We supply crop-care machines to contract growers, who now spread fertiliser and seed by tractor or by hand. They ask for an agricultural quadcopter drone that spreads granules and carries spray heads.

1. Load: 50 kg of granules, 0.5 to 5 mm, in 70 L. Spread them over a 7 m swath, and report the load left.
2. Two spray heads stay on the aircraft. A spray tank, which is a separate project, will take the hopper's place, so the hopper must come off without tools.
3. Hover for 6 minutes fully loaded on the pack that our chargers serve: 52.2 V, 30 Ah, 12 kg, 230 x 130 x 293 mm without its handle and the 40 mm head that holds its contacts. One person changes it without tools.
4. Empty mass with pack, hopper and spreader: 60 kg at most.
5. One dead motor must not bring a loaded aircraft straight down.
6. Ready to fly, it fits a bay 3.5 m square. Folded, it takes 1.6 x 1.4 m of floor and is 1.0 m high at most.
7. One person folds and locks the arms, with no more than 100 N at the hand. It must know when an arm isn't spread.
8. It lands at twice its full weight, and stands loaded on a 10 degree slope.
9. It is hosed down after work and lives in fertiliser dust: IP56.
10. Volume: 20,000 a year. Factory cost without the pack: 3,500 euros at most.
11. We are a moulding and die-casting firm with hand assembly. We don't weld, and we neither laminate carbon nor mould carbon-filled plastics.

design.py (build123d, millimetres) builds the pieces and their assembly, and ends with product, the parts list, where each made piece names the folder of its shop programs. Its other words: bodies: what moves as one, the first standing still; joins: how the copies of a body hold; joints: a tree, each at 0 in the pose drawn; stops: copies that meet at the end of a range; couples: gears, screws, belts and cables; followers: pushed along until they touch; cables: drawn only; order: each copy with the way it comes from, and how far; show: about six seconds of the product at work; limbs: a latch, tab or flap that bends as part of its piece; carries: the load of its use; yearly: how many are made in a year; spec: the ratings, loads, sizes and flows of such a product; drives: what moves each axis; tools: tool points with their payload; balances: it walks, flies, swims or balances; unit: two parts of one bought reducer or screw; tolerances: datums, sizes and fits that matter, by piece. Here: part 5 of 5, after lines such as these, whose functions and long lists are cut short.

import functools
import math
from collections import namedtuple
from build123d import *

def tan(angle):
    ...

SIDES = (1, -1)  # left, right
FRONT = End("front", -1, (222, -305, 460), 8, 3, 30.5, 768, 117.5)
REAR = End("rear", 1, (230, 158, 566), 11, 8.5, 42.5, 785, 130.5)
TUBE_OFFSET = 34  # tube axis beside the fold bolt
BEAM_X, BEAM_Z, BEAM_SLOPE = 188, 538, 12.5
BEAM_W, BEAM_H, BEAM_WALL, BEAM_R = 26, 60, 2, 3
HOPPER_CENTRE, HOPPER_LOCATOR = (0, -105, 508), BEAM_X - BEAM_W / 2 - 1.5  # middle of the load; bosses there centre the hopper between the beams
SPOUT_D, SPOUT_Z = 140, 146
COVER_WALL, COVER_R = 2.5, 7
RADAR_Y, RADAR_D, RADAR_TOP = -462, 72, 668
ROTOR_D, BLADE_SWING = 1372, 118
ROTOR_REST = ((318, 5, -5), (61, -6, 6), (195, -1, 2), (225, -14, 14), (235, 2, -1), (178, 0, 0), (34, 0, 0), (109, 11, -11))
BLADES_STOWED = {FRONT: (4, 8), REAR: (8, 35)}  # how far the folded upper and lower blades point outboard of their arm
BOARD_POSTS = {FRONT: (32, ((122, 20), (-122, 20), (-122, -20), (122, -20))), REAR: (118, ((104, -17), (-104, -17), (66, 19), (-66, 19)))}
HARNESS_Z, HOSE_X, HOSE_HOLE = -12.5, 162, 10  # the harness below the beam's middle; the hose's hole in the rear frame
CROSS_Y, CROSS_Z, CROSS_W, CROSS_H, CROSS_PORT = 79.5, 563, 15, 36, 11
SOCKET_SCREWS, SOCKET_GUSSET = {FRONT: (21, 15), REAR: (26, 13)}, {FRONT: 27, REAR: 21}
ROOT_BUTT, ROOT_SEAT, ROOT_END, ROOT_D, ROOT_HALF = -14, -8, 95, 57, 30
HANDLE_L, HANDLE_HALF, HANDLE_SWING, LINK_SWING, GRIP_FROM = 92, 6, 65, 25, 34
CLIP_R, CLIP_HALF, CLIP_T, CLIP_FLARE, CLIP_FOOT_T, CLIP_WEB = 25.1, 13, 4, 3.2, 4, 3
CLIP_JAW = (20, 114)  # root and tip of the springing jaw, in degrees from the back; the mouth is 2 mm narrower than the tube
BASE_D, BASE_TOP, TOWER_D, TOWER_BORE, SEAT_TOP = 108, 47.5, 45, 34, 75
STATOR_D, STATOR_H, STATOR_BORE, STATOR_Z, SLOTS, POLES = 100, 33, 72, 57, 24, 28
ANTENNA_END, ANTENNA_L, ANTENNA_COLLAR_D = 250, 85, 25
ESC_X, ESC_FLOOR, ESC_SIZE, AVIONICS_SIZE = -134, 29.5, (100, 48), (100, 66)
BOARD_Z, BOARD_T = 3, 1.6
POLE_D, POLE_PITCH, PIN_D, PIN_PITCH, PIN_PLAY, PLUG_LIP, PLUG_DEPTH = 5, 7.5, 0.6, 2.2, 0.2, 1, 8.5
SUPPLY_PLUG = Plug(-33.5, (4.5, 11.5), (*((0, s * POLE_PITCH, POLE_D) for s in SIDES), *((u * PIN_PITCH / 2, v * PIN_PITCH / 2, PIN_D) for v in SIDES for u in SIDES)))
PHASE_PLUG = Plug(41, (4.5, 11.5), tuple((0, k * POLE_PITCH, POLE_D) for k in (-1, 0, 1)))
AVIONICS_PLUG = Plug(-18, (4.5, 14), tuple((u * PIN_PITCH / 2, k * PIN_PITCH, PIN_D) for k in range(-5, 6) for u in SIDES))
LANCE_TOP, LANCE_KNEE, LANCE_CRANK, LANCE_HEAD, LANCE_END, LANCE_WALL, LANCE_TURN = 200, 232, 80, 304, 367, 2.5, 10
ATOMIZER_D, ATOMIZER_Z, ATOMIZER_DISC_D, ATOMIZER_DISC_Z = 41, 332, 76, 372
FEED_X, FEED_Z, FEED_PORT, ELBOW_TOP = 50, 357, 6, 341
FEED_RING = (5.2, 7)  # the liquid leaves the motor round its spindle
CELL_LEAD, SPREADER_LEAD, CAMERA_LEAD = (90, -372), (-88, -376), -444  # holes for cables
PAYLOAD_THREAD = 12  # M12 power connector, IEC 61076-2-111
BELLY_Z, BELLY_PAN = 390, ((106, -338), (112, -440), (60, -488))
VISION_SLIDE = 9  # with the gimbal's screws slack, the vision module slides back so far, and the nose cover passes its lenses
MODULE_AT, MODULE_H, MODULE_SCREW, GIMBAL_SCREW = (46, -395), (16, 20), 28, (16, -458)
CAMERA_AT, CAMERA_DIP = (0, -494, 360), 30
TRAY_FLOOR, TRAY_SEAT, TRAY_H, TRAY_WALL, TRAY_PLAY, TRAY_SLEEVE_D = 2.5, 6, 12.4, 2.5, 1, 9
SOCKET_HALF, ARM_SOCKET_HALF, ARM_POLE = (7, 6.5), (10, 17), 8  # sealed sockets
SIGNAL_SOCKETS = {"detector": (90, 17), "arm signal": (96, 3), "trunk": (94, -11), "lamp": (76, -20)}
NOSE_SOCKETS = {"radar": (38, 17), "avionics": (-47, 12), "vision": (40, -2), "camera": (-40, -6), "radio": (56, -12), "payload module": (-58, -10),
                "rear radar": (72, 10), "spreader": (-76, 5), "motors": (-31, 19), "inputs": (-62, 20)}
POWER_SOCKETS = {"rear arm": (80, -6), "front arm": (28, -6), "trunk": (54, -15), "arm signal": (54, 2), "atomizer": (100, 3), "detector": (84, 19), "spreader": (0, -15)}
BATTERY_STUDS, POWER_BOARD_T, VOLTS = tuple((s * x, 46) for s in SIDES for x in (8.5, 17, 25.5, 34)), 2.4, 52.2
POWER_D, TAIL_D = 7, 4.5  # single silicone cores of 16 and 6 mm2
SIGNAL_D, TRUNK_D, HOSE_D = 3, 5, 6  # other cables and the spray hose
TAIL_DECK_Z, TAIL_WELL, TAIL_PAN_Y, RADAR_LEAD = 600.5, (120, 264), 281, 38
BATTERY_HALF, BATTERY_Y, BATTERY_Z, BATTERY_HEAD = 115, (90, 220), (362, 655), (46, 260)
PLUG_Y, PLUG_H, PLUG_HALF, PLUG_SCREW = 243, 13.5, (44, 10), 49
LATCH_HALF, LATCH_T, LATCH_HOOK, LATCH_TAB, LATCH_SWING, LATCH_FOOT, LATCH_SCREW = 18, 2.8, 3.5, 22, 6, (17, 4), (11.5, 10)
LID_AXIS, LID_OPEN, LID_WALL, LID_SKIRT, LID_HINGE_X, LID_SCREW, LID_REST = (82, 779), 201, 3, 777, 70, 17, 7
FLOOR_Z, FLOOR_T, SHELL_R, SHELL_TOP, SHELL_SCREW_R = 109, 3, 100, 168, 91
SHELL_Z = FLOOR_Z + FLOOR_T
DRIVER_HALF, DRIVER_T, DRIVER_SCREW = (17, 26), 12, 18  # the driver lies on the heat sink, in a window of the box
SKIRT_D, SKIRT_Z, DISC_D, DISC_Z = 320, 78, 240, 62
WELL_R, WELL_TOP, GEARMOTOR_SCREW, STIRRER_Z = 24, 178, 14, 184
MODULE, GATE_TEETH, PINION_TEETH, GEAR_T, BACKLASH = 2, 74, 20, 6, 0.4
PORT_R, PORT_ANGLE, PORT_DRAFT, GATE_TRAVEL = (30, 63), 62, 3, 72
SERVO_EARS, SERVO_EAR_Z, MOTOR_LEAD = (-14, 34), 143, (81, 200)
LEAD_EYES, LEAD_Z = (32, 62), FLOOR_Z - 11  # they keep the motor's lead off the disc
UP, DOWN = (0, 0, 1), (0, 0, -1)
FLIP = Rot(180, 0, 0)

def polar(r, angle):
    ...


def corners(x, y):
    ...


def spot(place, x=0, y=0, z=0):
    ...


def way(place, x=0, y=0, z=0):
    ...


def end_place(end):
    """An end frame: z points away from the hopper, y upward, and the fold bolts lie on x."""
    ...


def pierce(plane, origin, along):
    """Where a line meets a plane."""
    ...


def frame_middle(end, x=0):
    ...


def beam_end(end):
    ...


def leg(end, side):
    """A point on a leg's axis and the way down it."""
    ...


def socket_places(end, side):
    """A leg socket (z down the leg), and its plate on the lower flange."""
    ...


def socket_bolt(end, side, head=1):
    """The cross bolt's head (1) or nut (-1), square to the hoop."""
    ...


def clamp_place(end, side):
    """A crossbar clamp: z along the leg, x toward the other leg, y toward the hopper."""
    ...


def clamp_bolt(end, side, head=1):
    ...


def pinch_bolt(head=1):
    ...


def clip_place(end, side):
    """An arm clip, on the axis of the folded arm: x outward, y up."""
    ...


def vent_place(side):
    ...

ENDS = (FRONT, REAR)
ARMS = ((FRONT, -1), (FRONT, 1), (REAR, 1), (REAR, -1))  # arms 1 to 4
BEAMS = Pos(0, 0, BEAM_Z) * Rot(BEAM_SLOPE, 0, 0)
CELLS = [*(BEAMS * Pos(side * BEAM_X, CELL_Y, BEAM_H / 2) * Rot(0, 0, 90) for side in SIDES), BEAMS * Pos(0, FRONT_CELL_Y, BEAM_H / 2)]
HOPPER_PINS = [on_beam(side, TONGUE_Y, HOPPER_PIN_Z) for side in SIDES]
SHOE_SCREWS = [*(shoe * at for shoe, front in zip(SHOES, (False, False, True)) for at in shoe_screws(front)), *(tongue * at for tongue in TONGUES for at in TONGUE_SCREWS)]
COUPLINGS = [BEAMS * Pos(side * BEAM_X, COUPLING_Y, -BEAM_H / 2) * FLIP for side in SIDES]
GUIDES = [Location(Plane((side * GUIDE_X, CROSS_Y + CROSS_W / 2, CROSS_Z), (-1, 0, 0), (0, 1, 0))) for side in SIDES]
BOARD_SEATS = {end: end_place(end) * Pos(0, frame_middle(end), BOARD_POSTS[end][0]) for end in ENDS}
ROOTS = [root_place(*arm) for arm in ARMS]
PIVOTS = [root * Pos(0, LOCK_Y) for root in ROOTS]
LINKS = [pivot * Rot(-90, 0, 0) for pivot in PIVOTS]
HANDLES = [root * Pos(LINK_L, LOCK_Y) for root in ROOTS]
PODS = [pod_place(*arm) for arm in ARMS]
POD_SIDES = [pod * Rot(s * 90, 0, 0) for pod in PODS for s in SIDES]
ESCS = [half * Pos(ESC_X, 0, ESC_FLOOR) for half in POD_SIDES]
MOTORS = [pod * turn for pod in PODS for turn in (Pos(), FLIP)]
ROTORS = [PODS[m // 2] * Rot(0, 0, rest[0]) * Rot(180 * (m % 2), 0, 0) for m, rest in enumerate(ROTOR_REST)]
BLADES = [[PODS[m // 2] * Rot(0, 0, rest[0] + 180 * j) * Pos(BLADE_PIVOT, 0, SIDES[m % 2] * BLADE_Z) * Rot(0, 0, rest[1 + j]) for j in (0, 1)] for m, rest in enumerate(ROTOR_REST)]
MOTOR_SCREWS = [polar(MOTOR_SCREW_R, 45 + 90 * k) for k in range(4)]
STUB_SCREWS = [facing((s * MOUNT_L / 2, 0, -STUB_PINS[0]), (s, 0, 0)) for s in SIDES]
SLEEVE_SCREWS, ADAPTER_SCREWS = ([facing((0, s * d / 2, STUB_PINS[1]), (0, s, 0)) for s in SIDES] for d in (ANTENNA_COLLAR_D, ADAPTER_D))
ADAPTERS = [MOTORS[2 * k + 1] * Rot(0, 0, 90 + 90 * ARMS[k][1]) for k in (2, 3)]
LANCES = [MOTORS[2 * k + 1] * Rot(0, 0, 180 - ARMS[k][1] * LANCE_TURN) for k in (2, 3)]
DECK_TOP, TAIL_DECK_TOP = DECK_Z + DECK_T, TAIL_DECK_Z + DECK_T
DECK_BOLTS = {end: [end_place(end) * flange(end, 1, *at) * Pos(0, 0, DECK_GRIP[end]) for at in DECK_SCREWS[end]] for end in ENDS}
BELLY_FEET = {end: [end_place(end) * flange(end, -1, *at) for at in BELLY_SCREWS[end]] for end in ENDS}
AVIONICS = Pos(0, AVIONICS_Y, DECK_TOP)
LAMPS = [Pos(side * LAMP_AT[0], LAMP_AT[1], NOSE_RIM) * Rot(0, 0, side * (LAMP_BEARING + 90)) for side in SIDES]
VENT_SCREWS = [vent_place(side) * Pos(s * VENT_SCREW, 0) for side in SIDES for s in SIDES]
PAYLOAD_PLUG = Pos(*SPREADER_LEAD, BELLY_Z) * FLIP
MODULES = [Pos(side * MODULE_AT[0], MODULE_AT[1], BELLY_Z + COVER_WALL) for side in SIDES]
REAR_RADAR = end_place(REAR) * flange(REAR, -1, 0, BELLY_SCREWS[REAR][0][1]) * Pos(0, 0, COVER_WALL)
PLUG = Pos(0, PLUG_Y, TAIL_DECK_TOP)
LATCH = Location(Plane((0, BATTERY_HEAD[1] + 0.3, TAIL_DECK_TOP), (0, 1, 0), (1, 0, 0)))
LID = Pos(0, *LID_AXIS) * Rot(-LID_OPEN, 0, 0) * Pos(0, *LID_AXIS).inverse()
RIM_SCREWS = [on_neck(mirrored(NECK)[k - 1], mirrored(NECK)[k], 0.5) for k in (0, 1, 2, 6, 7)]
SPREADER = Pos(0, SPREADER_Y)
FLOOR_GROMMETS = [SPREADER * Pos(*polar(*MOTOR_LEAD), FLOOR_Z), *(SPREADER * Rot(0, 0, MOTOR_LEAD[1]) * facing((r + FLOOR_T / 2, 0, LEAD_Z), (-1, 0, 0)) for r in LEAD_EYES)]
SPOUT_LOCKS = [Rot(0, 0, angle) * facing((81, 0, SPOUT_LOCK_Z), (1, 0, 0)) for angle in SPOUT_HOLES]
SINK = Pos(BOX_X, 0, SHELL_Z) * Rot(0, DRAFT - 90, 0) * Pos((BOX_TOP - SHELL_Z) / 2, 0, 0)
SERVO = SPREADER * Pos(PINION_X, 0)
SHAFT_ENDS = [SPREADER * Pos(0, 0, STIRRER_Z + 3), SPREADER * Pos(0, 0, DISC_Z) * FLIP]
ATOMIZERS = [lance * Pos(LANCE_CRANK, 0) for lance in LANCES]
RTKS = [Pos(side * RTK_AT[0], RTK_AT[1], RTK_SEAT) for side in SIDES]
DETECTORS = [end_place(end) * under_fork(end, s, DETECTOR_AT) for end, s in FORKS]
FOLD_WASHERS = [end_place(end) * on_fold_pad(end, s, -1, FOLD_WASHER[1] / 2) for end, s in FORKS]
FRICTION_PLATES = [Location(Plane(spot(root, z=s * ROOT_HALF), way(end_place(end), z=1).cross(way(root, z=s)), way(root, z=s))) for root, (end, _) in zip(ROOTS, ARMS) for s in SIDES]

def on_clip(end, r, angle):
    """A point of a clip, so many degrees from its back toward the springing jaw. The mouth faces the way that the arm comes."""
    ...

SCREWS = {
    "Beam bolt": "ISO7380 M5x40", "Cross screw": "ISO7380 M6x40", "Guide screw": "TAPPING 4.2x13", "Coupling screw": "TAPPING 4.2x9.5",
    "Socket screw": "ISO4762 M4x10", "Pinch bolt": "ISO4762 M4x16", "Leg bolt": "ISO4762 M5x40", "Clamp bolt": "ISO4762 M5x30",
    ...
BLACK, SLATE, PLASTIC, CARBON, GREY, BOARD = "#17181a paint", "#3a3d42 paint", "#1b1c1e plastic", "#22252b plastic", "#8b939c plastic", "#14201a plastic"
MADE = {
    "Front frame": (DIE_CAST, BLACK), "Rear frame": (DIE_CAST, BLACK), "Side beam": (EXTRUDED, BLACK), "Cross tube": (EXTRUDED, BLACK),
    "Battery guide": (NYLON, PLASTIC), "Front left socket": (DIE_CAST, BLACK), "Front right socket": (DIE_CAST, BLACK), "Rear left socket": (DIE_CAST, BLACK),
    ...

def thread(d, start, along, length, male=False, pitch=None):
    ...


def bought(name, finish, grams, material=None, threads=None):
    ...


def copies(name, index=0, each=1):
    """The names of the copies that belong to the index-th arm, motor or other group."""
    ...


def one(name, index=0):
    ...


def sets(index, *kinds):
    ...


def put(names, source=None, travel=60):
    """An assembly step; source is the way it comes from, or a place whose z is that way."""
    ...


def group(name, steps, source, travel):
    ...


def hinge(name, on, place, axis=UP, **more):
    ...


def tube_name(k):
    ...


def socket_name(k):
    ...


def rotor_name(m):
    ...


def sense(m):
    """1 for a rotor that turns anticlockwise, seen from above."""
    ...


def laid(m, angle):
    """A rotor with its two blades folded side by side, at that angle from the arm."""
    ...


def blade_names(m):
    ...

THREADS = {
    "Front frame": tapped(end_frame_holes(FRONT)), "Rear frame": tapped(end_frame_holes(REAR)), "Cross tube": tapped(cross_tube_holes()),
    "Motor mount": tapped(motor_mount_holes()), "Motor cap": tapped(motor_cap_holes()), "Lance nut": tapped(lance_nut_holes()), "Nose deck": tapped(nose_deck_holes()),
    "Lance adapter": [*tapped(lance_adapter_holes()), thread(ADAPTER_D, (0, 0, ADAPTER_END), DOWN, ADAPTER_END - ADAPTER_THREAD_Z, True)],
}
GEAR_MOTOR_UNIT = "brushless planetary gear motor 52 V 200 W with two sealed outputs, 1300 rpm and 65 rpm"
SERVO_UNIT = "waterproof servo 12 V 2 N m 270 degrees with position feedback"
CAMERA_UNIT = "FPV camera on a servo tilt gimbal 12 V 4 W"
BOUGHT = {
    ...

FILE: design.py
    "Vision module": bought("binocular vision camera module 12 V 3 W", PLASTIC, 130, threads=[thread(3, (s * GIMBAL_SCREW[0], GIMBAL_SCREW[1], BELLY_Z + COVER_WALL), UP, 9) for s in SIDES]),
    "Camera gimbal": bought(CAMERA_UNIT, PLASTIC, 55), "Camera": bought(CAMERA_UNIT, PLASTIC, 50),
    "Radio module": bought("sealed radio and video link and RTK receiver module 12 V 10 W", SLATE, 130, threads=[thread(3, (0, s * MODULE_SCREW, 0), UP, 8) for s in SIDES]),
    "Payload module": bought("sealed weighing and payload control module 12 V 3 W", SLATE, 160, threads=[thread(3, (0, s * MODULE_SCREW, 0), UP, 8) for s in SIDES]),
    "Battery plug": bought("blade power connector with guide pins, 60 V 400 A, 650 A for 30 s", PLASTIC, 140),
    "Battery": bought("lithium battery pack 14S 52.2 V 30 Ah with BMS protection, thermistor, fuse and power switch", "#34373b plastic", 12000),
    "Spreader driver": bought("potted CAN brushless motor driver 60 V 10 A with a 12 V servo output, on an aluminium base", SLATE, 45,
                              threads=[thread(8, (0, 0, 0), DOWN, 9), *(thread(3, (0, s * DRIVER_SCREW, 0), DOWN, 8) for s in SIDES)]),
    "Gear motor": bought(GEAR_MOTOR_UNIT, "aluminium", 340, threads=[thread(3, (s * GEARMOTOR_SCREW, 0, WELL_TOP - 3), DOWN, 8) for s in SIDES]),
    "Disc shaft": bought(GEAR_MOTOR_UNIT, "stainless steel", 56, threads=[thread(6, (0, 0, DISC_Z + 0.1), DOWN, 10.1, True)]),
    "Stirrer shaft": bought(GEAR_MOTOR_UNIT, "stainless steel", 30, threads=[thread(6, (0, 0, STIRRER_Z + 2.9), UP, 10.1, True)]),
    "Gate servo": bought(SERVO_UNIT, PLASTIC, 62), "Servo shaft": bought(SERVO_UNIT, "stainless steel", 8),
    "Lock knob": bought("star knob 30 with M6 x 18 stud", PLASTIC, 16, threads=[thread(6, (0, 0, 0), DOWN, 18, True)]),
    "Cable gland": bought("cable gland M8", PLASTIC, 4, threads=[thread(8, (0, 0, 0), DOWN, 11, True)]),
}
PIECES = {name: {"folder": name.lower().replace(" ", "_"), "material": material, "finish": finish, **({"threads": THREADS[name]} if name in THREADS else {})}
          for name, (material, finish) in MADE.items()}
PIECES |= BOUGHT | {name: {"bought": size, "finish": "stainless steel"} for name, size in SCREWS.items()}

BODIES = {"frame": ["Front frame-1"], "lid": ["Hopper lid-1", "Lid magnet-1"], "camera": ["Camera-1"], "gate": ["Spreader gate-1"], "gate servo": ["Servo shaft-1", "Gate pinion-1"], "battery": ["Battery-1"],
          "spreader disc": ["Disc shaft-1", "Spreader disc-1", "Shaft washer-2", "Shaft nut-2"], "stirrer": sets(0, "Stirrer shaft", "Stirrer", "Shaft washer", "Shaft nut")}
JOINTS = [
    hinge("lid", "frame", Pos(0, *LID_AXIS), (1, 0, 0), range=[0, LID_OPEN], holds_by="hand"),  # open, it lies on its hinges; shut, two magnets hold it
    hinge("camera", "frame", Pos(CAMERA_AT), (1, 0, 0), range=[-CAMERA_DIP, 90 - CAMERA_DIP]),
    hinge("spreader disc", "frame", SPREADER * Pos(0, 0, SPOUT_Z - 18)),
    hinge("stirrer", "frame", SPREADER * Pos(0, 0, SPOUT_Z + 16)),
    hinge("gate", "frame", SPREADER * Pos(0, 0, SHELL_Z + GEAR_T / 2), range=[0, GATE_TRAVEL]),
    hinge("gate servo", "frame", SERVO * Pos(0, 0, SHELL_Z + 16), DOWN, range=[0, GATE_TRAVEL * GATE_TEETH / PINION_TEETH]),
    {"name": "battery", "type": "slide", "on": "frame", "moves": "battery", "at": [0, BATTERY_Y[0], CROSS_Z], "axis": UP, "range": [0, 300], "comes_out": True,
     "holds_by": "hand", "after": {"lid": LID_OPEN, "battery latch": LATCH_SWING}},  # latched on its seat; above that, it is carried by its handle
]
LIMBS = [{"name": "battery latch", "of": "Battery latch-1", "box": [[-5, LATCH_FOOT[1] + 4, -LATCH_HALF - 1], [9, 75, LATCH_HALF + 1]],
          "at": list(spot(LATCH, LATCH_T / 2, LATCH_FOOT[1] + 4)), "axis": list(way(LATCH, z=-1)), "range": [0, LATCH_SWING]}]
FOLLOWERS = []
DRIVES = [
    {"joint": "camera", "by": ["Camera gimbal-1", "Camera-1"], "rated": 0.1, "peak": 0.2, "speed": 90},
    {"joint": "spreader disc", "by": ["Gear motor-1", "Disc shaft-1"], "rated": 1.2, "peak": 2.5, "speed": 1300 * 6},
    {"joint": "gate servo", "by": ["Gate servo-1", "Servo shaft-1"], "rated": 0.7, "peak": 2, "speed": 360},
]
STOPS = [{"joint": "lid", "at": 0, "between": ["Hopper lid-1", "Lid hinge-1"]}, {"joint": "lid", "at": LID_OPEN, "between": ["Hopper lid-1", "Hopper-1"]},
         {"joint": "battery", "at": 0, "between": ["Battery-1", "Tail deck-1"]}]
JOINS = [["Lid magnet-1", "Hopper lid-1", "glue"], ["Rim magnet-1", "Hopper rim-1", "glue"], ["Avionics plug-1", "Nose deck-1", "snap"],
         ["Avionics header-1", "Avionics board-1", "solder"], ["Vent membrane-1", "Nose deck-1", "glue"], ["Signal potting-1", "Board tray-1", "glue"],
         *(["Power potting-1", name, "glue"] for name in ("Power tray-1", "Power board-1")),
         *([name, "Rear frame-1", "snap"] for name in copies("Hose grommet", 0, 2)), *([one("Harness grommet", k), f"{end.name.title()} frame-1", "snap"] for k, (end, _) in enumerate(ARMS)),
         ["Deck grommet-1", "Nose deck-1", "snap"], *([name, "Spreader floor-1", "snap"] for name in copies("Floor grommet", 0, 3)),
         ["Knob insert-1", "Spreader shell-1", "press"],  # the knurled insert is melted in
         *([one("Hopper pin", n), one("Side beam", n), "snap"] for n in (0, 1)),  # the balls catch behind the beam's inner wall; their spindle and spring are not drawn
         *([shoe, one("Cell pad", k), "rests"] for k, shoe in enumerate(sets(0, ("Side shoe", 2), "Front shoe"))), *([one("Lid pin", k), one("Lid hinge", k), "press"] for k in (0, 1))]

ESC_PLUGS, ESC_HEADERS = ("Supply plug", "Phase plug"), ("Supply header", "Phase header")
STOWED = []

for k, (end, side) in enumerate(ARMS):
    arm, link, handle = (f"{word} {k + 1}" for word in ("arm", "lock link", "lock handle"))
    first = ARMS.index((FRONT, side))  # the front arm folds first, and the rear one over it
    stowed = {**({**STOWED[first], f"arm {first + 1}": FRONT.fold} if end is REAR else laid(2 * ARMS.index((REAR, side)) + 1, 0)), handle: HANDLE_SWING, link: LINK_SWING}
    STOWED.append(stowed)
    BODIES[arm] = [tube_name(k), *sets(k, "Arm root", "Catch pin", "Motor mount", "Motor stub", ("Mount bolt", 2), ("Stub screw", 2), ("Motor base", 2), ("Stator", 2), ("Bearing outer ring", 4),
                                       *((name, 2) for name in ESC_PLUGS + ESC_HEADERS), ("Bracket screw", 4), ("Motor screw", 8), ("Thermal pad", 2),
                                       ("Pod cover", 2), ("Pod screw", 4), ("Case screw", 8), *((f"ESC {word}", 2) for word in ("bracket", "gasket", "board", "case", "lens")))]
    BODIES[link], BODIES[handle] = sets(k, "Lock link", "Handle pin"), sets(k, "Lock handle", "Handle sleeve")
    JOINS += [[tube_name(k), one("Arm root", k), "glue"], [one("Catch pin", k), one("Arm root", k), "press"], [one("Handle pin", k), one("Lock link", k), "press"],
              [one("Handle sleeve", k), one("Lock handle", k), "snap"], [one("Motor mount", k), tube_name(k), "clamp"], [one("Crossbar clamp", k), one("Landing hoop", SIDES.index(side)), "clamp"],
              *([name, one("Side beam", SIDES.index(side)), "press"] for name in copies("Beam dowel", k, 2))]
    # The cam is drawn just touching its pin; set to 90 N at the handle, it presses with about 2300 N
    JOINTS += [hinge(link, "frame", PIVOTS[k], range=[0, LINK_SWING], after={handle: HANDLE_SWING}, holds_by=[one("Lock ring", 2 * k), one("Lock link", k)]),
               hinge(handle, link, HANDLES[k], range=[0, HANDLE_SWING], holds_by=[one("Lock handle", k), one("Catch pin", k)]),
               hinge(arm, "frame", ROOTS[k], DOWN, range=[0, end.fold], after=stowed, holds_by=[one("Friction plate", 2 * k), one("Arm root", k)])]
    clip, (x, y) = one(f"{end.name.title()} arm clip", k % 2), on_clip(end, CLIP_R + CLIP_T / 2, CLIP_JAW[0] + 10)
    LIMBS.append({"name": f"clip jaw {k + 1}", "of": clip, "box": [[x - 6, min(y, 45 * end.way), -CLIP_HALF - 1], [40, max(y, 45 * end.way), CLIP_HALF + 1]],
                  "at": list(spot(clip_place(end, side), x, y)), "axis": list(way(clip_place(end, side), z=end.way)), "range": [0, 4.2]})
    FOLLOWERS.append({"joint": f"clip jaw {k + 1}", "between": [clip, tube_name(k)], "toward": -1})
    STOPS += [{"joint": arm, "at": 0, "between": [one("Arm root", k), f"{end.name.title()} frame-1"]},
              {"joint": arm, "at": end.fold, "between": [tube_name(k), clip]},
              {"joint": link, "at": 0, "between": [one("Lock link", k), one("Arm root", k)]},
              {"joint": handle, "at": 0, "between": [one("Lock handle", k), one("Arm root", k)]}, {"joint": handle, "at": HANDLE_SWING, "between": [one("Lock handle", k), one("Lock link", k)]}]
    for m in (2 * k, 2 * k + 1):
        rotor = rotor_name(m)
        BODIES[rotor] = sets(m, "Motor cap", "Magnet ring", "Motor shaft", "Bearing spacer", "Bearing shim", "Circlip", "Motor cover", "Blade clamp", ("Bearing inner ring", 2), ("Fan screw", 2), ("Blade washer", 4),
                             ("Blade bush", 2), ("Blade spring", 2), ("Blade bolt", 2))
        JOINTS.append(hinge(rotor, arm, PODS[k] * Pos(0, 0, SIDES[m % 2] * SEAT_TOP), (0, 0, sense(m))))
        DRIVES.append({"joint": rotor, "by": [one("Stator", m), one("Magnet ring", m)], "rated": 10, "peak": 19, "speed": 2200 * 6})  # 50 A and 96 A in the phases; speed under the blades' load
        JOINS += [[one("Stator", m), one("Motor base", m), "glue"], [one("Magnet ring", m), one("Motor cap", m), "press"], [one("Motor shaft", m), one("Motor cap", m), "press"],
                  [one("Circlip", m), one("Motor shaft", m), "snap"], [one("ESC bracket", m), tube_name(k), "clamp"], *([one(name, m), one("ESC case", m), "glue"] for name in ("ESC lens", "Thermal pad")),
                  *([name, one("Motor base", m), "glue"] for name in copies("Bearing outer ring", m, 2)), *([name, one("Motor shaft", m), "press"] for name in copies("Bearing inner ring", m, 2))]
        JOINS += [*([name, one("ESC bracket", m), "snap"] for name in sets(m, *ESC_PLUGS)), *([name, one("ESC board", m), "solder"] for name in sets(m, *ESC_HEADERS))]
        stowed |= laid(m, 180 - SIDES[k % 2] * BLADES_STOWED[end][m % 2])
        for j, name in enumerate(blade_names(m)):
            fold, lag = f"blade {2 * m + j + 1}", ROTOR_REST[m][1 + j]
            BODIES[fold] = [name]
            JOINTS.append(hinge(fold, rotor, BLADES[m][j], range=[-BLADE_SWING - lag, BLADE_SWING - lag], holds_by=[one("Blade washer", 4 * m + j), name]))
            STOPS += [{"joint": fold, "at": s * BLADE_SWING - lag, "between": [name, one("Blade clamp", m)]} for s in SIDES]
    BODIES[rotor_name(2 * k)].append(one("Hub cap", k))
    JOINS.append([one("Hub cap", k), one("Blade clamp", 2 * k), "snap"])
    if end is FRONT:
        BODIES[arm] += sets(k, "Antenna sleeve", "Radio antenna", ("Sleeve screw", 2))
        JOINS.append([one("Radio antenna", k), one("Antenna sleeve", k), "glue"])
    else:
        n, atomizer = k - 2, f"atomizer {k - 1}"
        BODIES[arm] += sets(n, "Lance adapter", "Lance nut", "Lance neck", "Lance shell left", "Lance shell right", "Atomizer motor", "Feed elbow", "Lance dowel", ("Lance screw", 3), ("Adapter screw", 2))
        JOINS.append([one("Lance dowel", n), one("Lance adapter", n), "press"])
        BODIES[atomizer] = sets(n, "Atomizer spindle", "Atomizer disc", "Atomizer outer disc", "Atomizer nut")
        JOINTS.append(hinge(atomizer, arm, ATOMIZERS[n] * Pos(0, 0, ATOMIZER_Z + 20)))
        DRIVES.append({"joint": atomizer, "by": [one("Atomizer motor", n), one("Atomizer spindle", n)], "rated": 0.04, "peak": 0.1, "speed": 12000 * 6})


def motor_steps(m):
    out, back = way(MOTORS[m], z=1), way(MOTORS[m], z=-1)
    bell = [put(one("Motor cap", m)), put(one("Motor shaft", m), out, 70), put(one("Magnet ring", m), back)]
    inner, outer = (sets(2 * m + j, "Bearing outer ring", "Bearing inner ring") for j in (0, 1))
    motor = [put(one("Motor base", m)), put(inner, back, 20), put(one("Bearing spacer", m), out), put(outer, out, 20), put(one("Stator", m), out),
             *group(f"bell {m + 1}", bell, out, 60), *(put(name, back, 15) for name in sets(m, "Bearing shim", "Circlip"))]
    window = (SIDES[m % 2] * ROTOR_REST[m][0] + 45) % 90 - 45  # the screws go in through the windows of the cap
    screws = [{"put": [name], "path": [list(out * 12), list(way(MOTORS[m], *(Vector(at).rotate(Axis.Z, 0.7 * window) - Vector(at)))), list(out * 70)]}
              for name, at in zip(copies("Motor screw", m, 4), MOTOR_SCREWS)]
    return [*group(f"motor {m + 1}", motor, out, 125), *screws, put(one("Motor cover", m), out, 20), put(copies("Fan screw", m, 2), out, 20)]


def lance_steps(n):
    down, across = way(LANCES[n], z=1), way(LANCES[n], y=1)
    lance = [put(one("Lance neck", n)), put(one("Lance nut", n), down, 70), put(one("Lance shell right", n), -across), put(sets(n, "Atomizer motor", "Atomizer spindle"), across),
             put(one("Lance shell left", n), across), put(copies("Lance screw", n, 3), across), put(one("Feed elbow", n), way(LANCES[n], x=-1), 15),
             *(put(name, down, 30) for name in sets(n, "Atomizer disc", "Atomizer outer disc", "Atomizer nut"))]
    pins = [put(name, ADAPTERS[n] * at, 15) for name, at in zip(copies("Adapter screw", n, 2), ADAPTER_SCREWS)]
    return [put(one("Lance adapter", n), down, 30), *pins, put(one("Lance dowel", n), down, 15), *group(f"lance {n + 1}", lance, down, 30)]


def antenna_steps(k):
    sleeve = [put(one("Antenna sleeve", k)), put(one("Radio antenna", k), PODS[k], 120)]
    motor = MOTORS[2 * k + 1]
    return [*group(f"antenna {k + 1}", sleeve, motor, 30), *(put(name, motor * at, 15) for name, at in zip(copies("Sleeve screw", k, 2), SLEEVE_SCREWS))]


def arm_steps(k):
    pod, root, pair = PODS[k], ROOTS[k], (2 * k, 2 * k + 1)
    below, top = way(pod, z=-1), way(FOLD_WASHERS[k], z=-1)
    arm = [put(one("Arm root", k)), put(one("Catch pin", k), root), put(tube_name(k), way(pod, x=1), 120), put(one("Motor mount", k), way(pod, x=1), 80),
           put(one("Motor stub", k), below, 30), *(put(one("Stub screw", m), pod * at, 30) for m, at in zip(pair, STUB_SCREWS)), put(copies("Mount bolt", k, 2), pod),
           *(put(one("ESC bracket", m), ESCS[m]) for m in pair)]
    for m in pair:
        case = [put(one("ESC case", m)), put(one("Thermal pad", m), ESCS[m] * FLIP, 20), put(one("ESC lens", m), way(pod, x=-1), 20)]
        floor = (copies("Bracket screw", m, 2), sets(m, *ESC_PLUGS), one("ESC gasket", m))
        board = [put(one("ESC board", m)), put(sets(m, *ESC_HEADERS), ESCS[m] * FLIP, 20)]
        arm += [*motor_steps(m), *(put(names, ESCS[m]) for names in floor), *group(f"board {m + 1}", board, ESCS[m], 30), *group(f"case {m + 1}", case, ESCS[m], 40),
                put(copies("Case screw", m, 4), ESCS[m])]
    for m in pair:
        arm += [put(one("Pod cover", m), POD_SIDES[m], 90), put(copies("Pod screw", m, 2), POD_SIDES[m]), put(copies("Blade washer", 2 * m, 2), MOTORS[m]), put(blade_names(m), MOTORS[m]),
                *(put(names, MOTORS[m]) for names in (copies("Blade bush", m, 2), copies("Blade washer", 2 * m + 1, 2), copies("Blade spring", m, 2), one("Blade clamp", m), copies("Blade bolt", m, 2)))]
    arm.append(put(one("Hub cap", k), pod, 20))
    arm += lance_steps(k - 2) if k > 1 else antenna_steps(k)
    lock = [put(one("Lock handle", k)), put(one("Handle sleeve", k), way(root, x=1), 70), put(one("Lock link", k), LINKS[k], 30), put(one("Handle pin", k), root, 45),
            put(one(f"{ARMS[k][0].name.title()} lock eccentric", k % 2), root, 80), *(put(one("Lock ring", m), way(root, z=s), 10) for m, s in zip(pair, SIDES))]
    plates = [{"put": [one("Friction plate", m)], "path": [list(way(FRICTION_PLATES[m], z=-4)), list(way(FRICTION_PLATES[m], y=120))]} for m in pair]
    return [*plates, *group(f"arm {k + 1}", arm, way(root, x=1), 150), put(one("Fold bolt", k), top, 100),
            put(one("Fold washer", k), -top, 20), put(one("Fold nut", k), -top, 20),
            {"group": f"lock {k + 1}", "steps": lock}, {"put": [f"@lock {k + 1}"], "path": [list(way(root, x=6)), list(way(root, y=20)), list(way(end_place(ARMS[k][0]), z=150))]},
            put(one("Lock bolt", k), top, 100), put(one("Lock nut", k), -top, 15)]


def frame_steps():
    steps = [put("Side beam-1"), put("Cross tube-1", (-1, 0, 0)), put("Side beam-2", (-1, 0, 0))]
    for n, side in enumerate(SIDES):
        steps += [*(put(copies(f"Cross {word}", n, 2), (side, 0, 0)) for word in ("sleeve", "washer", "screw")), put(one("Battery guide", n), GUIDES[n]), put(copies("Guide screw", n, 2), GUIDES[n]),
                  put(one("Hose coupling", n), COUPLINGS[n]), put(one("Coupling screw", n), COUPLINGS[n])]
    steps += [*(put(f"{end.name.title()} frame-1", way(BEAMS, y=end.way), 80) for end in ENDS), put(copies("Hose grommet", 0, 2), end_place(REAR) * FLIP, 20)]
    for k, (end, side) in enumerate(ARMS):
        steps.append(put(one("Harness grommet", k), end_place(end), 150))
        steps += [put(copies("Beam dowel", k, 2), (side, 0, 0)), *(put(copies("Beam washer", k, 4)[j::2], (s * side, 0, 0), 15) for j, s in enumerate(SIDES))]
        steps += [put(copies("Beam bolt", k, 2), (side, 0, 0)), put(copies("Beam nut", k, 2), (-side, 0, 0), 15), put(copies("Clip sleeve", k, 2), (side, 0, 0)),
                  put(one(f"{end.name.title()} arm clip", k % 2), (side, 0, 0)), put(copies("Clip screw", k, 2), (side, 0, 0)), put(copies("Clip nut", k, 2), (-side, 0, 0), 15),
                  put(one("Arm detector", k), way(ROOTS[k], x=1), 80), put(one("Detector screw", k), DETECTORS[k])]
    for n, side in enumerate(SIDES):
        legs, hoop = [k for k, arm in enumerate(ARMS) if arm[1] == side], [put(one("Landing hoop", n))]
        for k in legs:
            up = -leg(*ARMS[k])[1]
            hoop += [put(one("Crossbar clamp", k), up, 340), put(socket_name(k), up), put(one("Leg bolt", k), socket_bolt(*ARMS[k])), put(one("Leg nut", k), socket_bolt(*ARMS[k], -1), 15)]
        fore, aft = (socket_places(end, side)[1] for end in ENDS)
        steps += [*group(f"hoop {n + 1}", hoop, DOWN, 60), put(copies("Socket screw", legs[1], 4), aft, 14)]
        steps += [{"put": [name], "path": [list(way(fore, z=20)), list(way(fore, 5 * x, 5 * y, 60))]} for name, (x, y) in zip(copies("Socket screw", legs[0], 4), corners(*SOCKET_SCREWS[FRONT]))]
    steps += [put(f"{end.name.title()} crossbar-1", (0, *list(leg(end, 1)[1])[1:]), 30) for end in ENDS]
    for k, arm in enumerate(ARMS):
        steps += [put(one(f"Pinch {word}", k), clamp_place(*arm) * pinch_bolt(head), 40) for word, head in zip(("bolt", "nut"), SIDES)]
        steps += [put(one(f"Clamp {word}", k), clamp_bolt(*arm, head), 40) for word, head in zip(("bolt", "nut"), SIDES)]
    return steps


def electronics_steps():
    fore, aft = BOARD_SEATS[FRONT], BOARD_SEATS[REAR]
    board = [put("Avionics board-1"), put("Avionics header-1", DOWN, 20)]
    deck = [put("Nose deck-1"), put(["Avionics plug-1", "Vent membrane-1"], UP), put("Deck grommet-1", DOWN, 20), put("Radar-1", UP), put(copies("Radar screw", 0, 4), DOWN),
            put("Avionics gasket-1", UP), *group("flight controller", board, UP, 30), put("Avionics case-1", UP), put(copies("Case screw", 8, 4), UP)]
    signal = [put("Board tray-1"), put("Signal board-1", fore), put(copies("Board screw", 0, 6), fore), {"put": ["Signal potting-1"], "in_place": "poured"}]
    power = [put("Power tray-1"), put("Power board-1", aft), {"put": ["Power potting-1"], "in_place": "poured"}]
    return [*group("signal module", signal, fore, 60), put(copies("Post screw", 0, 4), fore), *group("deck", deck, UP, 60), put(copies("Deck screw", 0, 6), DECK_BOLTS[FRONT][0]),
            *group("power module", power, aft, 60), put(copies("Tray screw", 0, 4), aft),
            put("Tail deck-1", UP), {"put": copies("Tail screw", 0, 4), "path": [list(way(DECK_BOLTS[REAR][0], z=10)), [0, 0, 60]]}, put("Battery plug-1", UP), put(copies("Plug screw", 0, 2), UP),
            *(put(sets(n, "Load cell", "Cell pad"), BEAMS) for n in range(len(CELLS))), put(sets(0, ("Cell screw", 4), ("Front cell screw", 2)), BEAMS)]


def cover_steps():
    belly = [put("Belly cover-1"), put("Payload plug-1", DOWN), put("Payload nut-1", UP),
             put(sets(0, ("Lamp", 2), "Radio module", "Payload module", "Vision module"), UP), put(sets(0, ("Lamp screw", 4), ("Module screw", 4)), DOWN),
             put(["Camera gimbal-1", "Camera-1"], DOWN), put(copies("Gimbal screw", 0, 2), DOWN)]
    nose = [put("Nose cover-1"), *(put(names, vent_place(side)) for n, side in enumerate(SIDES) for names in (one("Vent grille", n), copies("Vent screw", n, 2))),
            *(put(one("Vent nut", n), at * FLIP, 15) for n, at in enumerate(VENT_SCREWS))]
    tail = [put("Tail cover-1"), put(copies("RTK antenna", 0, 2), UP), put(copies("RTK nut", 0, 2), DOWN)]
    slid_back = dict.fromkeys(sets(0, "Vision module", "Camera gimbal", "Camera", ("Gimbal screw", 2)), [0, VISION_SLIDE, 0])
    return [*group("belly", belly, DOWN, 120), put(copies("Belly screw", 0, 2), BELLY_FEET[FRONT][0]), {"group": "nose", "steps": nose}, {**put("@nose", UP, 270), "aside": slid_back},
            put("Tail pan-1", way(end_place(REAR), y=-0.05, z=1), 100), put("Rear radar-1", REAR_RADAR), put(copies("Belly screw", 1, 2), REAR_RADAR),
            put("Battery-1", UP, 320), put("Battery latch-1", UP), put(copies("Latch screw", 0, 2), UP), *group("tail", tail, UP, 130), put(copies("Cover screw", 0, 4), UP, 80)]


def payload_steps():
    shoes = [put(sets(0, ("Side shoe", 2), "Front shoe", ("Hopper tongue", 2)), way(BEAMS, y=-1, z=-1), 30), put(copies("Shoe screw", 0, len(SHOE_SCREWS)), BEAMS * FLIP, 16),
             *({"put": [name], "path": [list(way(at, z=-15)), [HOPPER_CENTRE[0] - at.position.X, HOPPER_CENTRE[1] - at.position.Y, 0], [0, 0, 300]]}
               for n, at in enumerate(SHOE_SCREWS) for name in sets(n, "Shoe washer", "Shoe nut"))]
    hopper = [put("Hopper-1"), *shoes, put("Hopper rim-1", UP), put("Rim magnet-1", UP), *(put(one("Rim screw", n), at) for n, at in enumerate(RIM_SCREWS)), put(copies("Lid hinge", 0, 2), (0, 1, 0)),
              put(copies("Hinge screw", 0, 4), (0, 1, 0)), put("Hopper lid-1", UP), put("Lid magnet-1", LID * FLIP), *(put(one("Lid pin", n), (side, 0, 0), 20) for n, side in enumerate(SIDES))]
    core = [put("Spreader floor-1"), *(put(one("Floor grommet", n), at * FLIP, 12) for n, at in enumerate(FLOOR_GROMMETS)),
            put(sets(0, "Gear motor", "Disc shaft", "Stirrer shaft"), DOWN, 100), put(copies("Gear motor screw", 0, 2), UP), put("Spreader gate-1", UP, 100)]
    sink = [put("Heat sink-1"), put("Spreader driver-1", SINK * FLIP, 20), put(copies("Driver screw", 0, 2), SINK)]
    spreader = [put("Spreader shell-1"), *group("sink", sink, SINK, 30), put(copies("Sink screw", 0, 2), SINK), put(copies("Sink nut", 0, 2), SINK * FLIP, 10), put("Cable gland-1", SINK),
                put("Knob insert-1", SPOUT_LOCKS[0]), put(["Gate servo-1", "Servo shaft-1"], DOWN),
                put(copies("Servo screw", 0, 2), DOWN), put("Gate pinion-1", DOWN), *group("core", core, DOWN, 100), put("Spreader skirt-1", DOWN), put(copies("Shell screw", 0, 4), DOWN),
                *(put(name, at) for n, (wheel, at) in enumerate(zip(("Stirrer-1", "Spreader disc-1"), SHAFT_ENDS)) for name in (wheel, one("Shaft washer", n), one("Shaft nut", n)))]
    pins = [put(one("Hopper pin", n), at, 40) for n, at in enumerate(HOPPER_PINS)]
    return [*group("hopper", hopper, UP, 560), *pins, *group("spreader", spreader, DOWN, 90), *(put(name, at, 30) for name, at in zip(("Lock knob-1", *copies("Spout screw", 0, 2)), SPOUT_LOCKS))]


ORDER = [*frame_steps(), *electronics_steps(), *(step for k in range(len(ARMS)) for step in arm_steps(k)), *cover_steps(), *payload_steps()]


# ---------------------------------------------------------------- Cables and hoses

POLE_COLOURS = ("#a3231c plastic", "black rubber")
BEND = 3.4  # radius, in diameters
SPIRAL_R, SPIRAL_STEP = 20.5, 35
# Lanes in a side beam (across, up), and in an arm root (toward the lock, up)
BEAM_LANES = {"upper": (0, -1.5), "lower": (-7.1, -1.5), "trunk": (6.1, -2.4), "radar": (6.8, 2.6), "spreader": (6, 2.3), "coax": (-3.4, 3.6), "cell": (3, 3.7)}
ROOT_LANES = {FRONT: ((8, 3), (8, -5)), REAR: ((6, 13), (6, 5.5))}


def cable(d, points, arm=None, beyond=(), finish="black rubber"):
    """Runs from corner to corner with round bends; the corners beyond lie on that arm."""
    route = [("frame", Vector(p)) for p in points] + [(f"arm {arm + 1}", p) for p in beyond]
    runs = [b - a for (_, a), (_, b) in zip(route, route[1:])]
    through = [(*route[0], runs[0])]
    for (body, corner), come, go in zip(route[1:], runs, runs[1:]):
        half = come.get_angle(go) / 2
        setback = max(BEND * d * tan(half), d / 2)
        come, go = come.normalized(), go.normalized()
        crown = [(body, corner + (go - come).normalized() * setback * tan(half / 2), come + go)] if half > 20 else []
        through += [(body, corner - come * setback, come), *crown, (body, corner + go * setback, go)]
    through.append((*route[-1], runs[-1]))
    return {"d": d, "finish": finish, "through": [[body, [round(v, 2) for v in at], [round(v, 4) for v in heading.normalized()]] for body, at, heading in through]}


def in_frame(end, side, x, y, z):
    return spot(end_place(end), -end.way * side * x, y, z)


def from_socket(end, at, height, side=1):
    """Straight out of a socket on the signal or the power board."""
    top = TRAY_SEAT + (BOARD_T if end is FRONT else POWER_BOARD_T)
    return [spot(BOARD_SEATS[end], -end.way * side * at[0], at[1], top + z) for z in (0, height)]


def onto_module(n, x, y, height):
    return [spot(MODULES[n], x, y, z) for z in (height, MODULE_H[n] + 2)]


def along_beam(side, lane):
    """From the rear window to the front one. The bundle stands upright at both, and lies flat under the bolts between them."""
    u, v = BEAM_LANES[lane]
    stations = ((v, beam_end(REAR) + 23, u + 2.6), (v, 105, u + 0.3), (u, 60, v - 5.6), (u, -190, v), (v, -245, u), (v, beam_end(FRONT) - 27, u))
    return [spot(BEAMS, side * (BEAM_X + x), y, HARNESS_Z + z) for x, y, z in stations]


def into_arm(k, start, lane, phase):
    """The last corner in the fork, and those in the tube: a loose spiral, which pays out 90 mm when the arm folds."""
    spiral = [(ROOT_END + 60 + n * SPIRAL_STEP, polar(r, phase + 90 * n)) for n, r in enumerate([SPIRAL_R] * 11 + [8])]
    fork, *tube = (spot(ROOTS[k], x, TUBE_OFFSET + y, SIDES[k % 2] * z) for x, (y, z) in ((start, lane), (ROOT_END + 25, lane), *spiral))
    return fork, tube

def arm_cables(k):
    (end, side), cables = ARMS[k], []
    fore, aft = (functools.partial(in_frame, frame, side) for frame in ENDS)
    sockets, here, turn = (SIGNAL_SOCKETS, fore, 64) if end is FRONT else (POWER_SOCKETS, aft, 149)
    halves, plug, coil = POD_SIDES[2 * k:2 * k + 2], ESC_FLOOR - PLUG_DEPTH, STATOR_D / 2 - 4.5
    supply, phase = ESC_X + SUPPLY_PLUG.x, ESC_X + PHASE_PLUG.x
    for j, half in enumerate(halves):
        x, y = POWER_SOCKETS[f"{end.name} arm"]
        rise, lane, splice = 34 if end is FRONT else 26, frame_middle(REAR) + (-14 if end is FRONT else 1.5) + 4 * SIDES[j], spot(PODS[k], supply - 28, 0, 4 * SIDES[j])
        start = from_socket(REAR, (x, y + ARM_POLE * SIDES[j]), rise, side)
        fork, tube = into_arm(k, -15 if end is FRONT else -72, ROOT_LANES[end][j], 40 - 60 * j)
        extension = [aft(152, lane, 32), *along_beam(side, ("upper", "lower")[j])] if end is FRONT else []
        cables.append(cable(POWER_D, [*start, aft(138 if end is FRONT else 146, lane, BOARD_POSTS[REAR][0] + 8 + rise), *extension, fork], k, [*tube, splice], POLE_COLOURS[j]))
        cables += [cable(TAIL_D, [], k, [splice, *(spot(at, supply, POLE_PITCH * SIDES[j], z) for z in (5, plug))], POLE_COLOURS[j]) for at in halves]
        fork, tube = into_arm(k, -26, (-2 - 3.2 * j, 16.5), 90 + 25 * j)
        x, y = sockets["arm signal"]
        cables.append(cable(SIGNAL_D, [*from_socket(end, (x, y + 1.6 * SIDES[j]), 23, side), *(here(150, 4 + 3.2 * j, z) for z in (turn, 22)), fork], k, [*tube, *(spot(half, supply, 0, z) for z in (9, plug))]))
        cables += [cable(TAIL_D, [], k, [*(spot(half, phase, n * POLE_PITCH, z) for z in (plug, 5)), *(spot(half, coil, y, TAIL_D * (n + more)) for y, more in ((n * POLE_PITCH, 1.5), (STATOR_Z - 3.5, 0)))])
                   for n in (-1, 0, 1)]
    cables.append(cable(2.4, [*from_socket(end, sockets["detector"], 23, side), here(147, 12, turn), here(153, frame_middle(end) + 15, 30), spot(DETECTORS[k], z=-18.5), spot(DETECTORS[k], z=-9)]))
    if end is FRONT:
        fork, tube = into_arm(k, -56, (-2, -14), 260)
        stub = [spot(MOTORS[2 * k + 1], x, 0, z) for x, z in ((-190, 14), (0, 9), (0, ANTENNA_END - ANTENNA_L - 3))]
        return [*cables, cable(SIGNAL_D, [*onto_module(0, 8 * side, -12, 46)[::-1], fore(150, -22, 100), fork], k, [*tube, *stub])]
    lance, coupling = LANCES[k - 2], COUPLINGS[SIDES.index(side)]
    fork, tube = into_arm(k, -26, (-1, 1), 260)
    cables.append(cable(SIGNAL_D, [*from_socket(end, sockets["atomizer"], 20, side), *(aft(154, -6, z) for z in (turn - 3, 22)), fork], k,
                        [*tube, spot(PODS[k], -190, 0, -19.5), *(spot(lance, x, 0, z) for x, z in ((3.3, 10), (3.3, LANCE_KNEE + 5), (LANCE_CRANK - 3, ATOMIZER_Z)))]))
    fork, tube = into_arm(k, -18, (-7, 9), 170)
    sag = [spot(coupling, 0, -20, 7.5), spot(coupling, 0, -40, 7.5), (side * 172, 60, 498), (side * HOSE_X, 92, 520), aft(HOSE_X, 0, -42), aft(HOSE_X, 0, 2)]
    return [*cables, cable(HOSE_D, [*sag, fork], k, [*tube, spot(PODS[k], -190, 0, -14), *(spot(lance, x, 0, z) for x, z in ((-2, 3), (-2, LANCE_KNEE + 10), (FEED_X, 309), (FEED_X, ELBOW_TOP)))], "#d9d9d4 plastic")]


def beam_cables(side):
    fore, aft = (functools.partial(in_frame, frame, side) for frame in ENDS)
    rtk, cell = RTKS[SIDES.index(side)], CELLS[SIDES.index(side)]
    return [cable(TRUNK_D, [*from_socket(REAR, POWER_SOCKETS["trunk"], 27, side), aft(134, -20, 153), aft(152, -16, 32), *along_beam(side, "trunk"), fore(150, -2, 36), fore(146, -8, 68),
                            *from_socket(FRONT, SIGNAL_SOCKETS["trunk"], 28, side)[::-1]]),
            cable(SIGNAL_D, [spot(rtk, z=-10), spot(rtk, z=-40), aft(152, 42, 132), aft(152, -20, 132), aft(159, -28, 36), *along_beam(side, "coax"), fore(164, -10, 36), fore(158, -20, 84),
                             *onto_module(0, 8 * side, 4, 50)]),
            cable(SIGNAL_D, [cell.position, spot(cell, z=HARNESS_Z + 2 - BEAM_H / 2), *along_beam(side, "cell")[3:], fore(164, -4, 36), fore(158, -14, 92), *onto_module(1, 8 * side, -4, 54)])]


def nose_cables():
    out = lambda name, height: from_socket(FRONT, NOSE_SOCKETS[name], height)
    gland, (x, y) = SPREADER * SINK, polar(*MOTOR_LEAD)
    return [cable(4, [*out("radar", 25), (0, -425, 484), (0, RADAR_Y + 4, 484), (0, RADAR_Y + 4, DECK_TOP)]),
            *(cable(3.4, [*out(name, 24), *(spot(AVIONICS, AVIONICS_PLUG.x, 8 - n * 8, z) for z in (-27, -PLUG_DEPTH))]) for n, name in enumerate(("inputs", "avionics", "motors"))),
            cable(4, [*out("vision", 40), (10, -425, 450), (10, GIMBAL_SCREW[1] + 6, 450)]),
            cable(4, [*out("camera", 30), (0, -420, 432), (0, CAMERA_LEAD, 425), (0, CAMERA_LEAD, BELLY_Z)]),
            *(cable(2, [*start, *onto_module(0, -16, y, 34)]) for y, start in ((-20, ((3.2, CAMERA_LEAD, BELLY_Z), (3.2, CAMERA_LEAD, 426))), (-16, ((18, GIMBAL_SCREW[1] + 6, 440), (18, -436, 440))))),
            *(cable(4, [*out(name, 27), *onto_module(n, 11 * SIDES[n], 20, 28)]) for n, name in enumerate(("radio", "payload module"))),
            *(cable(SIGNAL_D, [*from_socket(FRONT, SIGNAL_SOCKETS["lamp"], 75, side), spot(lamp, 0, 45, 36), spot(lamp, 0, 24, 36)]) for side, lamp in zip(SIDES, LAMPS)),
            cable(SIGNAL_D, [spot(CELLS[2], 0, -8, 4.5), (0, -332, 514), (CELL_LEAD[0], -332, 514), (*CELL_LEAD, DECK_TOP + 12), (*CELL_LEAD, 468), (40, -410, 462), *onto_module(1, 0, -15, 64)]),
            cable(SIGNAL_D, [*(spot(REAR_RADAR, 0, *at) for at in ((22.9, 12), (RADAR_LEAD, 12), (RADAR_LEAD, -13))), in_frame(REAR, 1, 140, -40, 137), in_frame(REAR, 1, 160, -36, 40),
                             *along_beam(1, "radar"), in_frame(FRONT, 1, 164, 2, 36), in_frame(FRONT, 1, 158, 6, 76), *out("rear radar", 36)[::-1]]),
            cable(SIGNAL_D, [*out("spreader", 28), *(spot(PAYLOAD_PLUG, 2, 0, z) for z in (-35, -11))]),
            cable(4, [*from_socket(REAR, POWER_SOCKETS["spreader"], 21), in_frame(REAR, -1, 136, -38, 146), in_frame(REAR, -1, 160, -36, 40), *along_beam(-1, "spreader"),
                      in_frame(FRONT, -1, 164, 2, 36), in_frame(FRONT, -1, 152, -4, 76), *(spot(PAYLOAD_PLUG, -2, 0, z) for z in (-35, -11))]),
            cable(TRUNK_D, [spot(PAYLOAD_PLUG, z=3 * PAYLOAD_THREAD), (*SPREADER_LEAD, 330), (-150, -230, 190), spot(gland, 0, -50, 55), spot(gland, z=55), spot(gland, z=-9)]),
            cable(2.4, [spot(gland, -10, -20, -DRIVER_T), *(spot(SERVO, 0, v, 129) for v in (-20, -10))]),
            cable(SIGNAL_D, [spot(gland, -4, -23, -DRIVER_T), *(spot(SPREADER, *at) for at in ((x, y, 132), (x, y, LEAD_Z), (x / 6, y / 6, LEAD_Z), (x / 6, y / 6, FLOOR_Z)))])]


def battery_cables():
    seat = BOARD_SEATS[REAR]
    studs = [spot(seat, *at, TRAY_SEAT) for at in BATTERY_STUDS]
    knee = pierce(Plane.XZ.offset(-PLUG_Y), studs[0], way(seat, z=1)).Z
    return [cable(POWER_D, [spot(PLUG, 0.87 * stud.X), (0.93 * stud.X, PLUG_Y, knee), stud], finish=POLE_COLOURS[stud.X < 0]) for stud in studs]


CABLES = [*battery_cables(), *(lead for k in range(len(ARMS)) for lead in arm_cables(k)), *(lead for side in SIDES for lead in beam_cables(side)), *nose_cables()]


def running(turns, **more):
    """Rotors, atomizers and spreader disc after so many turns."""
    names = [*map(rotor_name, range(len(ROTORS))), "atomizer 1", "atomizer 2", "spreader disc"]
    return {**dict.fromkeys(names, 360 * turns), **more}


product = {
    "name": "Agricultural spreading drone with coaxial rotors",
    "yearly": 20000,
    "pieces": PIECES,
    "bodies": BODIES,
    "joins": JOINS,
    "joints": JOINTS,
    "stops": STOPS,
    "limbs": LIMBS,
    "followers": FOLLOWERS,
    "couples": [{"follows": "gate", "drive": "gate servo", "ratio": PINION_TEETH / GATE_TEETH, "between": ["Spreader gate-1", "Gate pinion-1"]},
                {"follows": "stirrer", "drive": "spreader disc", "ratio": 65 / 1300, "between": ["Stirrer shaft-1", "Disc shaft-1"], "unit": True}],
    "drives": DRIVES,
    "tools": [{"on": "Hopper-1", "at": list(HOPPER_CENTRE), "payload_kg": 50}],
    "balances": True,
    # The dowel holes are drilled undersize in each piece, and reamed through beam and cheeks at once in the frame's fixture, before the harness goes in
    "tolerances": {"together": [["Side beam", f"{end.name.title()} frame"] for end in ENDS]},
    # Rails: 52.2 V from the 14S 30 Ah battery, 280 A in loaded hover and 616 A for 10 s, through the blade plug and four 16 mm2 leads a pole
    #   to the power board. There each branch has its own fuse: two flight feeds of 3 A, the spreader 8 A, each atomizer 3 A.
    #   Each flight feed runs down its own trunk to its own 12 V 4 A converter on the signal board, where every user is fused. Flight controller
    #   and radio draw on both converters through diodes. 12 V and 3.3 V are made on each ESC board, 3.3 V on the avionics board.
    # Rotor motors: one ESC board each (sensorless, no brake; at the peak 77 A from the battery and 96 A in the phases). Two 16 mm2 cores run
    #   from each arm's 120 A socket (200 A for 30 s), the front arms' through the side beams, and fork into 6 mm2 tails to the two supply plugs.
    #   Three 6 mm2 leads join each stator to its phase plug. Each ESC has its own isolated throttle line; CAN at 125 kbit/s only reports.
    # Atomizer motors: built-in drivers, one lead each to the power board. Gear motor (disc and stirrer) and gate servo: one lead each to the
    #   spreader driver, whose cable unplugs under the belly. Camera tilt: built-in servo, on the camera lead.
    # Arm detectors: one lead each to the nearer board, and an input each, on which a broken lead reads as a folded arm. Load cells: to the
    #   payload module. RTK and radio antennas, and the video of camera and vision module: coax to the radio module, which has its own serial
    #   line to the flight controller. Radars, vision, camera, payload module, spreader and atomizers share a second CAN bus.
    #   Those in the nose, the lamps and the rear radar have one lead each to the signal board, and the avionics board three.
    # Hoses: from each atomizer to a self-sealing coupling. The spray tank and its pumps, which swap with the hopper, are left out
    # Each lead is drawn bare and as one round cable; in the beams, forks and arms they run in braided sleeves
    # Stop: there is no wired button. The radio stops the motors, and the battery's own switch cuts every rail.
    "cables": CABLES,
    "order": ORDER,
    "carries": [{"on": ["Hopper-1"], "newtons": 490}],
    "show": [{"move": running(1, camera=-CAMERA_DIP), "seconds": 1.5, "steady": True},
             {"move": {**running(3, camera=90 - CAMERA_DIP), "gate servo": GATE_TRAVEL * GATE_TEETH / PINION_TEETH}, "seconds": 1.5, "steady": True},
             {"move": running(6), "seconds": 2, "steady": True},
             {"move": {**running(7, camera=0), "gate servo": 0}, "seconds": 1.5, "steady": True}],
    "spec": {"grams": 51000, "volts": VOLTS, "ip": 56, "run_hours": 0.1,
             "flows": [{"of": "water", "bar": 2, "in": list(spot(lance, FEED_X, 0, ELBOW_TOP + 1)), "out": list(spot(lance, LANCE_CRANK + sum(FEED_RING) / 2, 0, LANCE_END)), "bore": 1.5}
                       for lance in LANCES],
             "loads": [*({"on": one("Motor mount", k), "newtons": 500, "way": UP, "at": list(pod.position)} for k, pod in enumerate(PODS)),
                       {"joint": "lock handle 1", "newtons": 90}]},
}
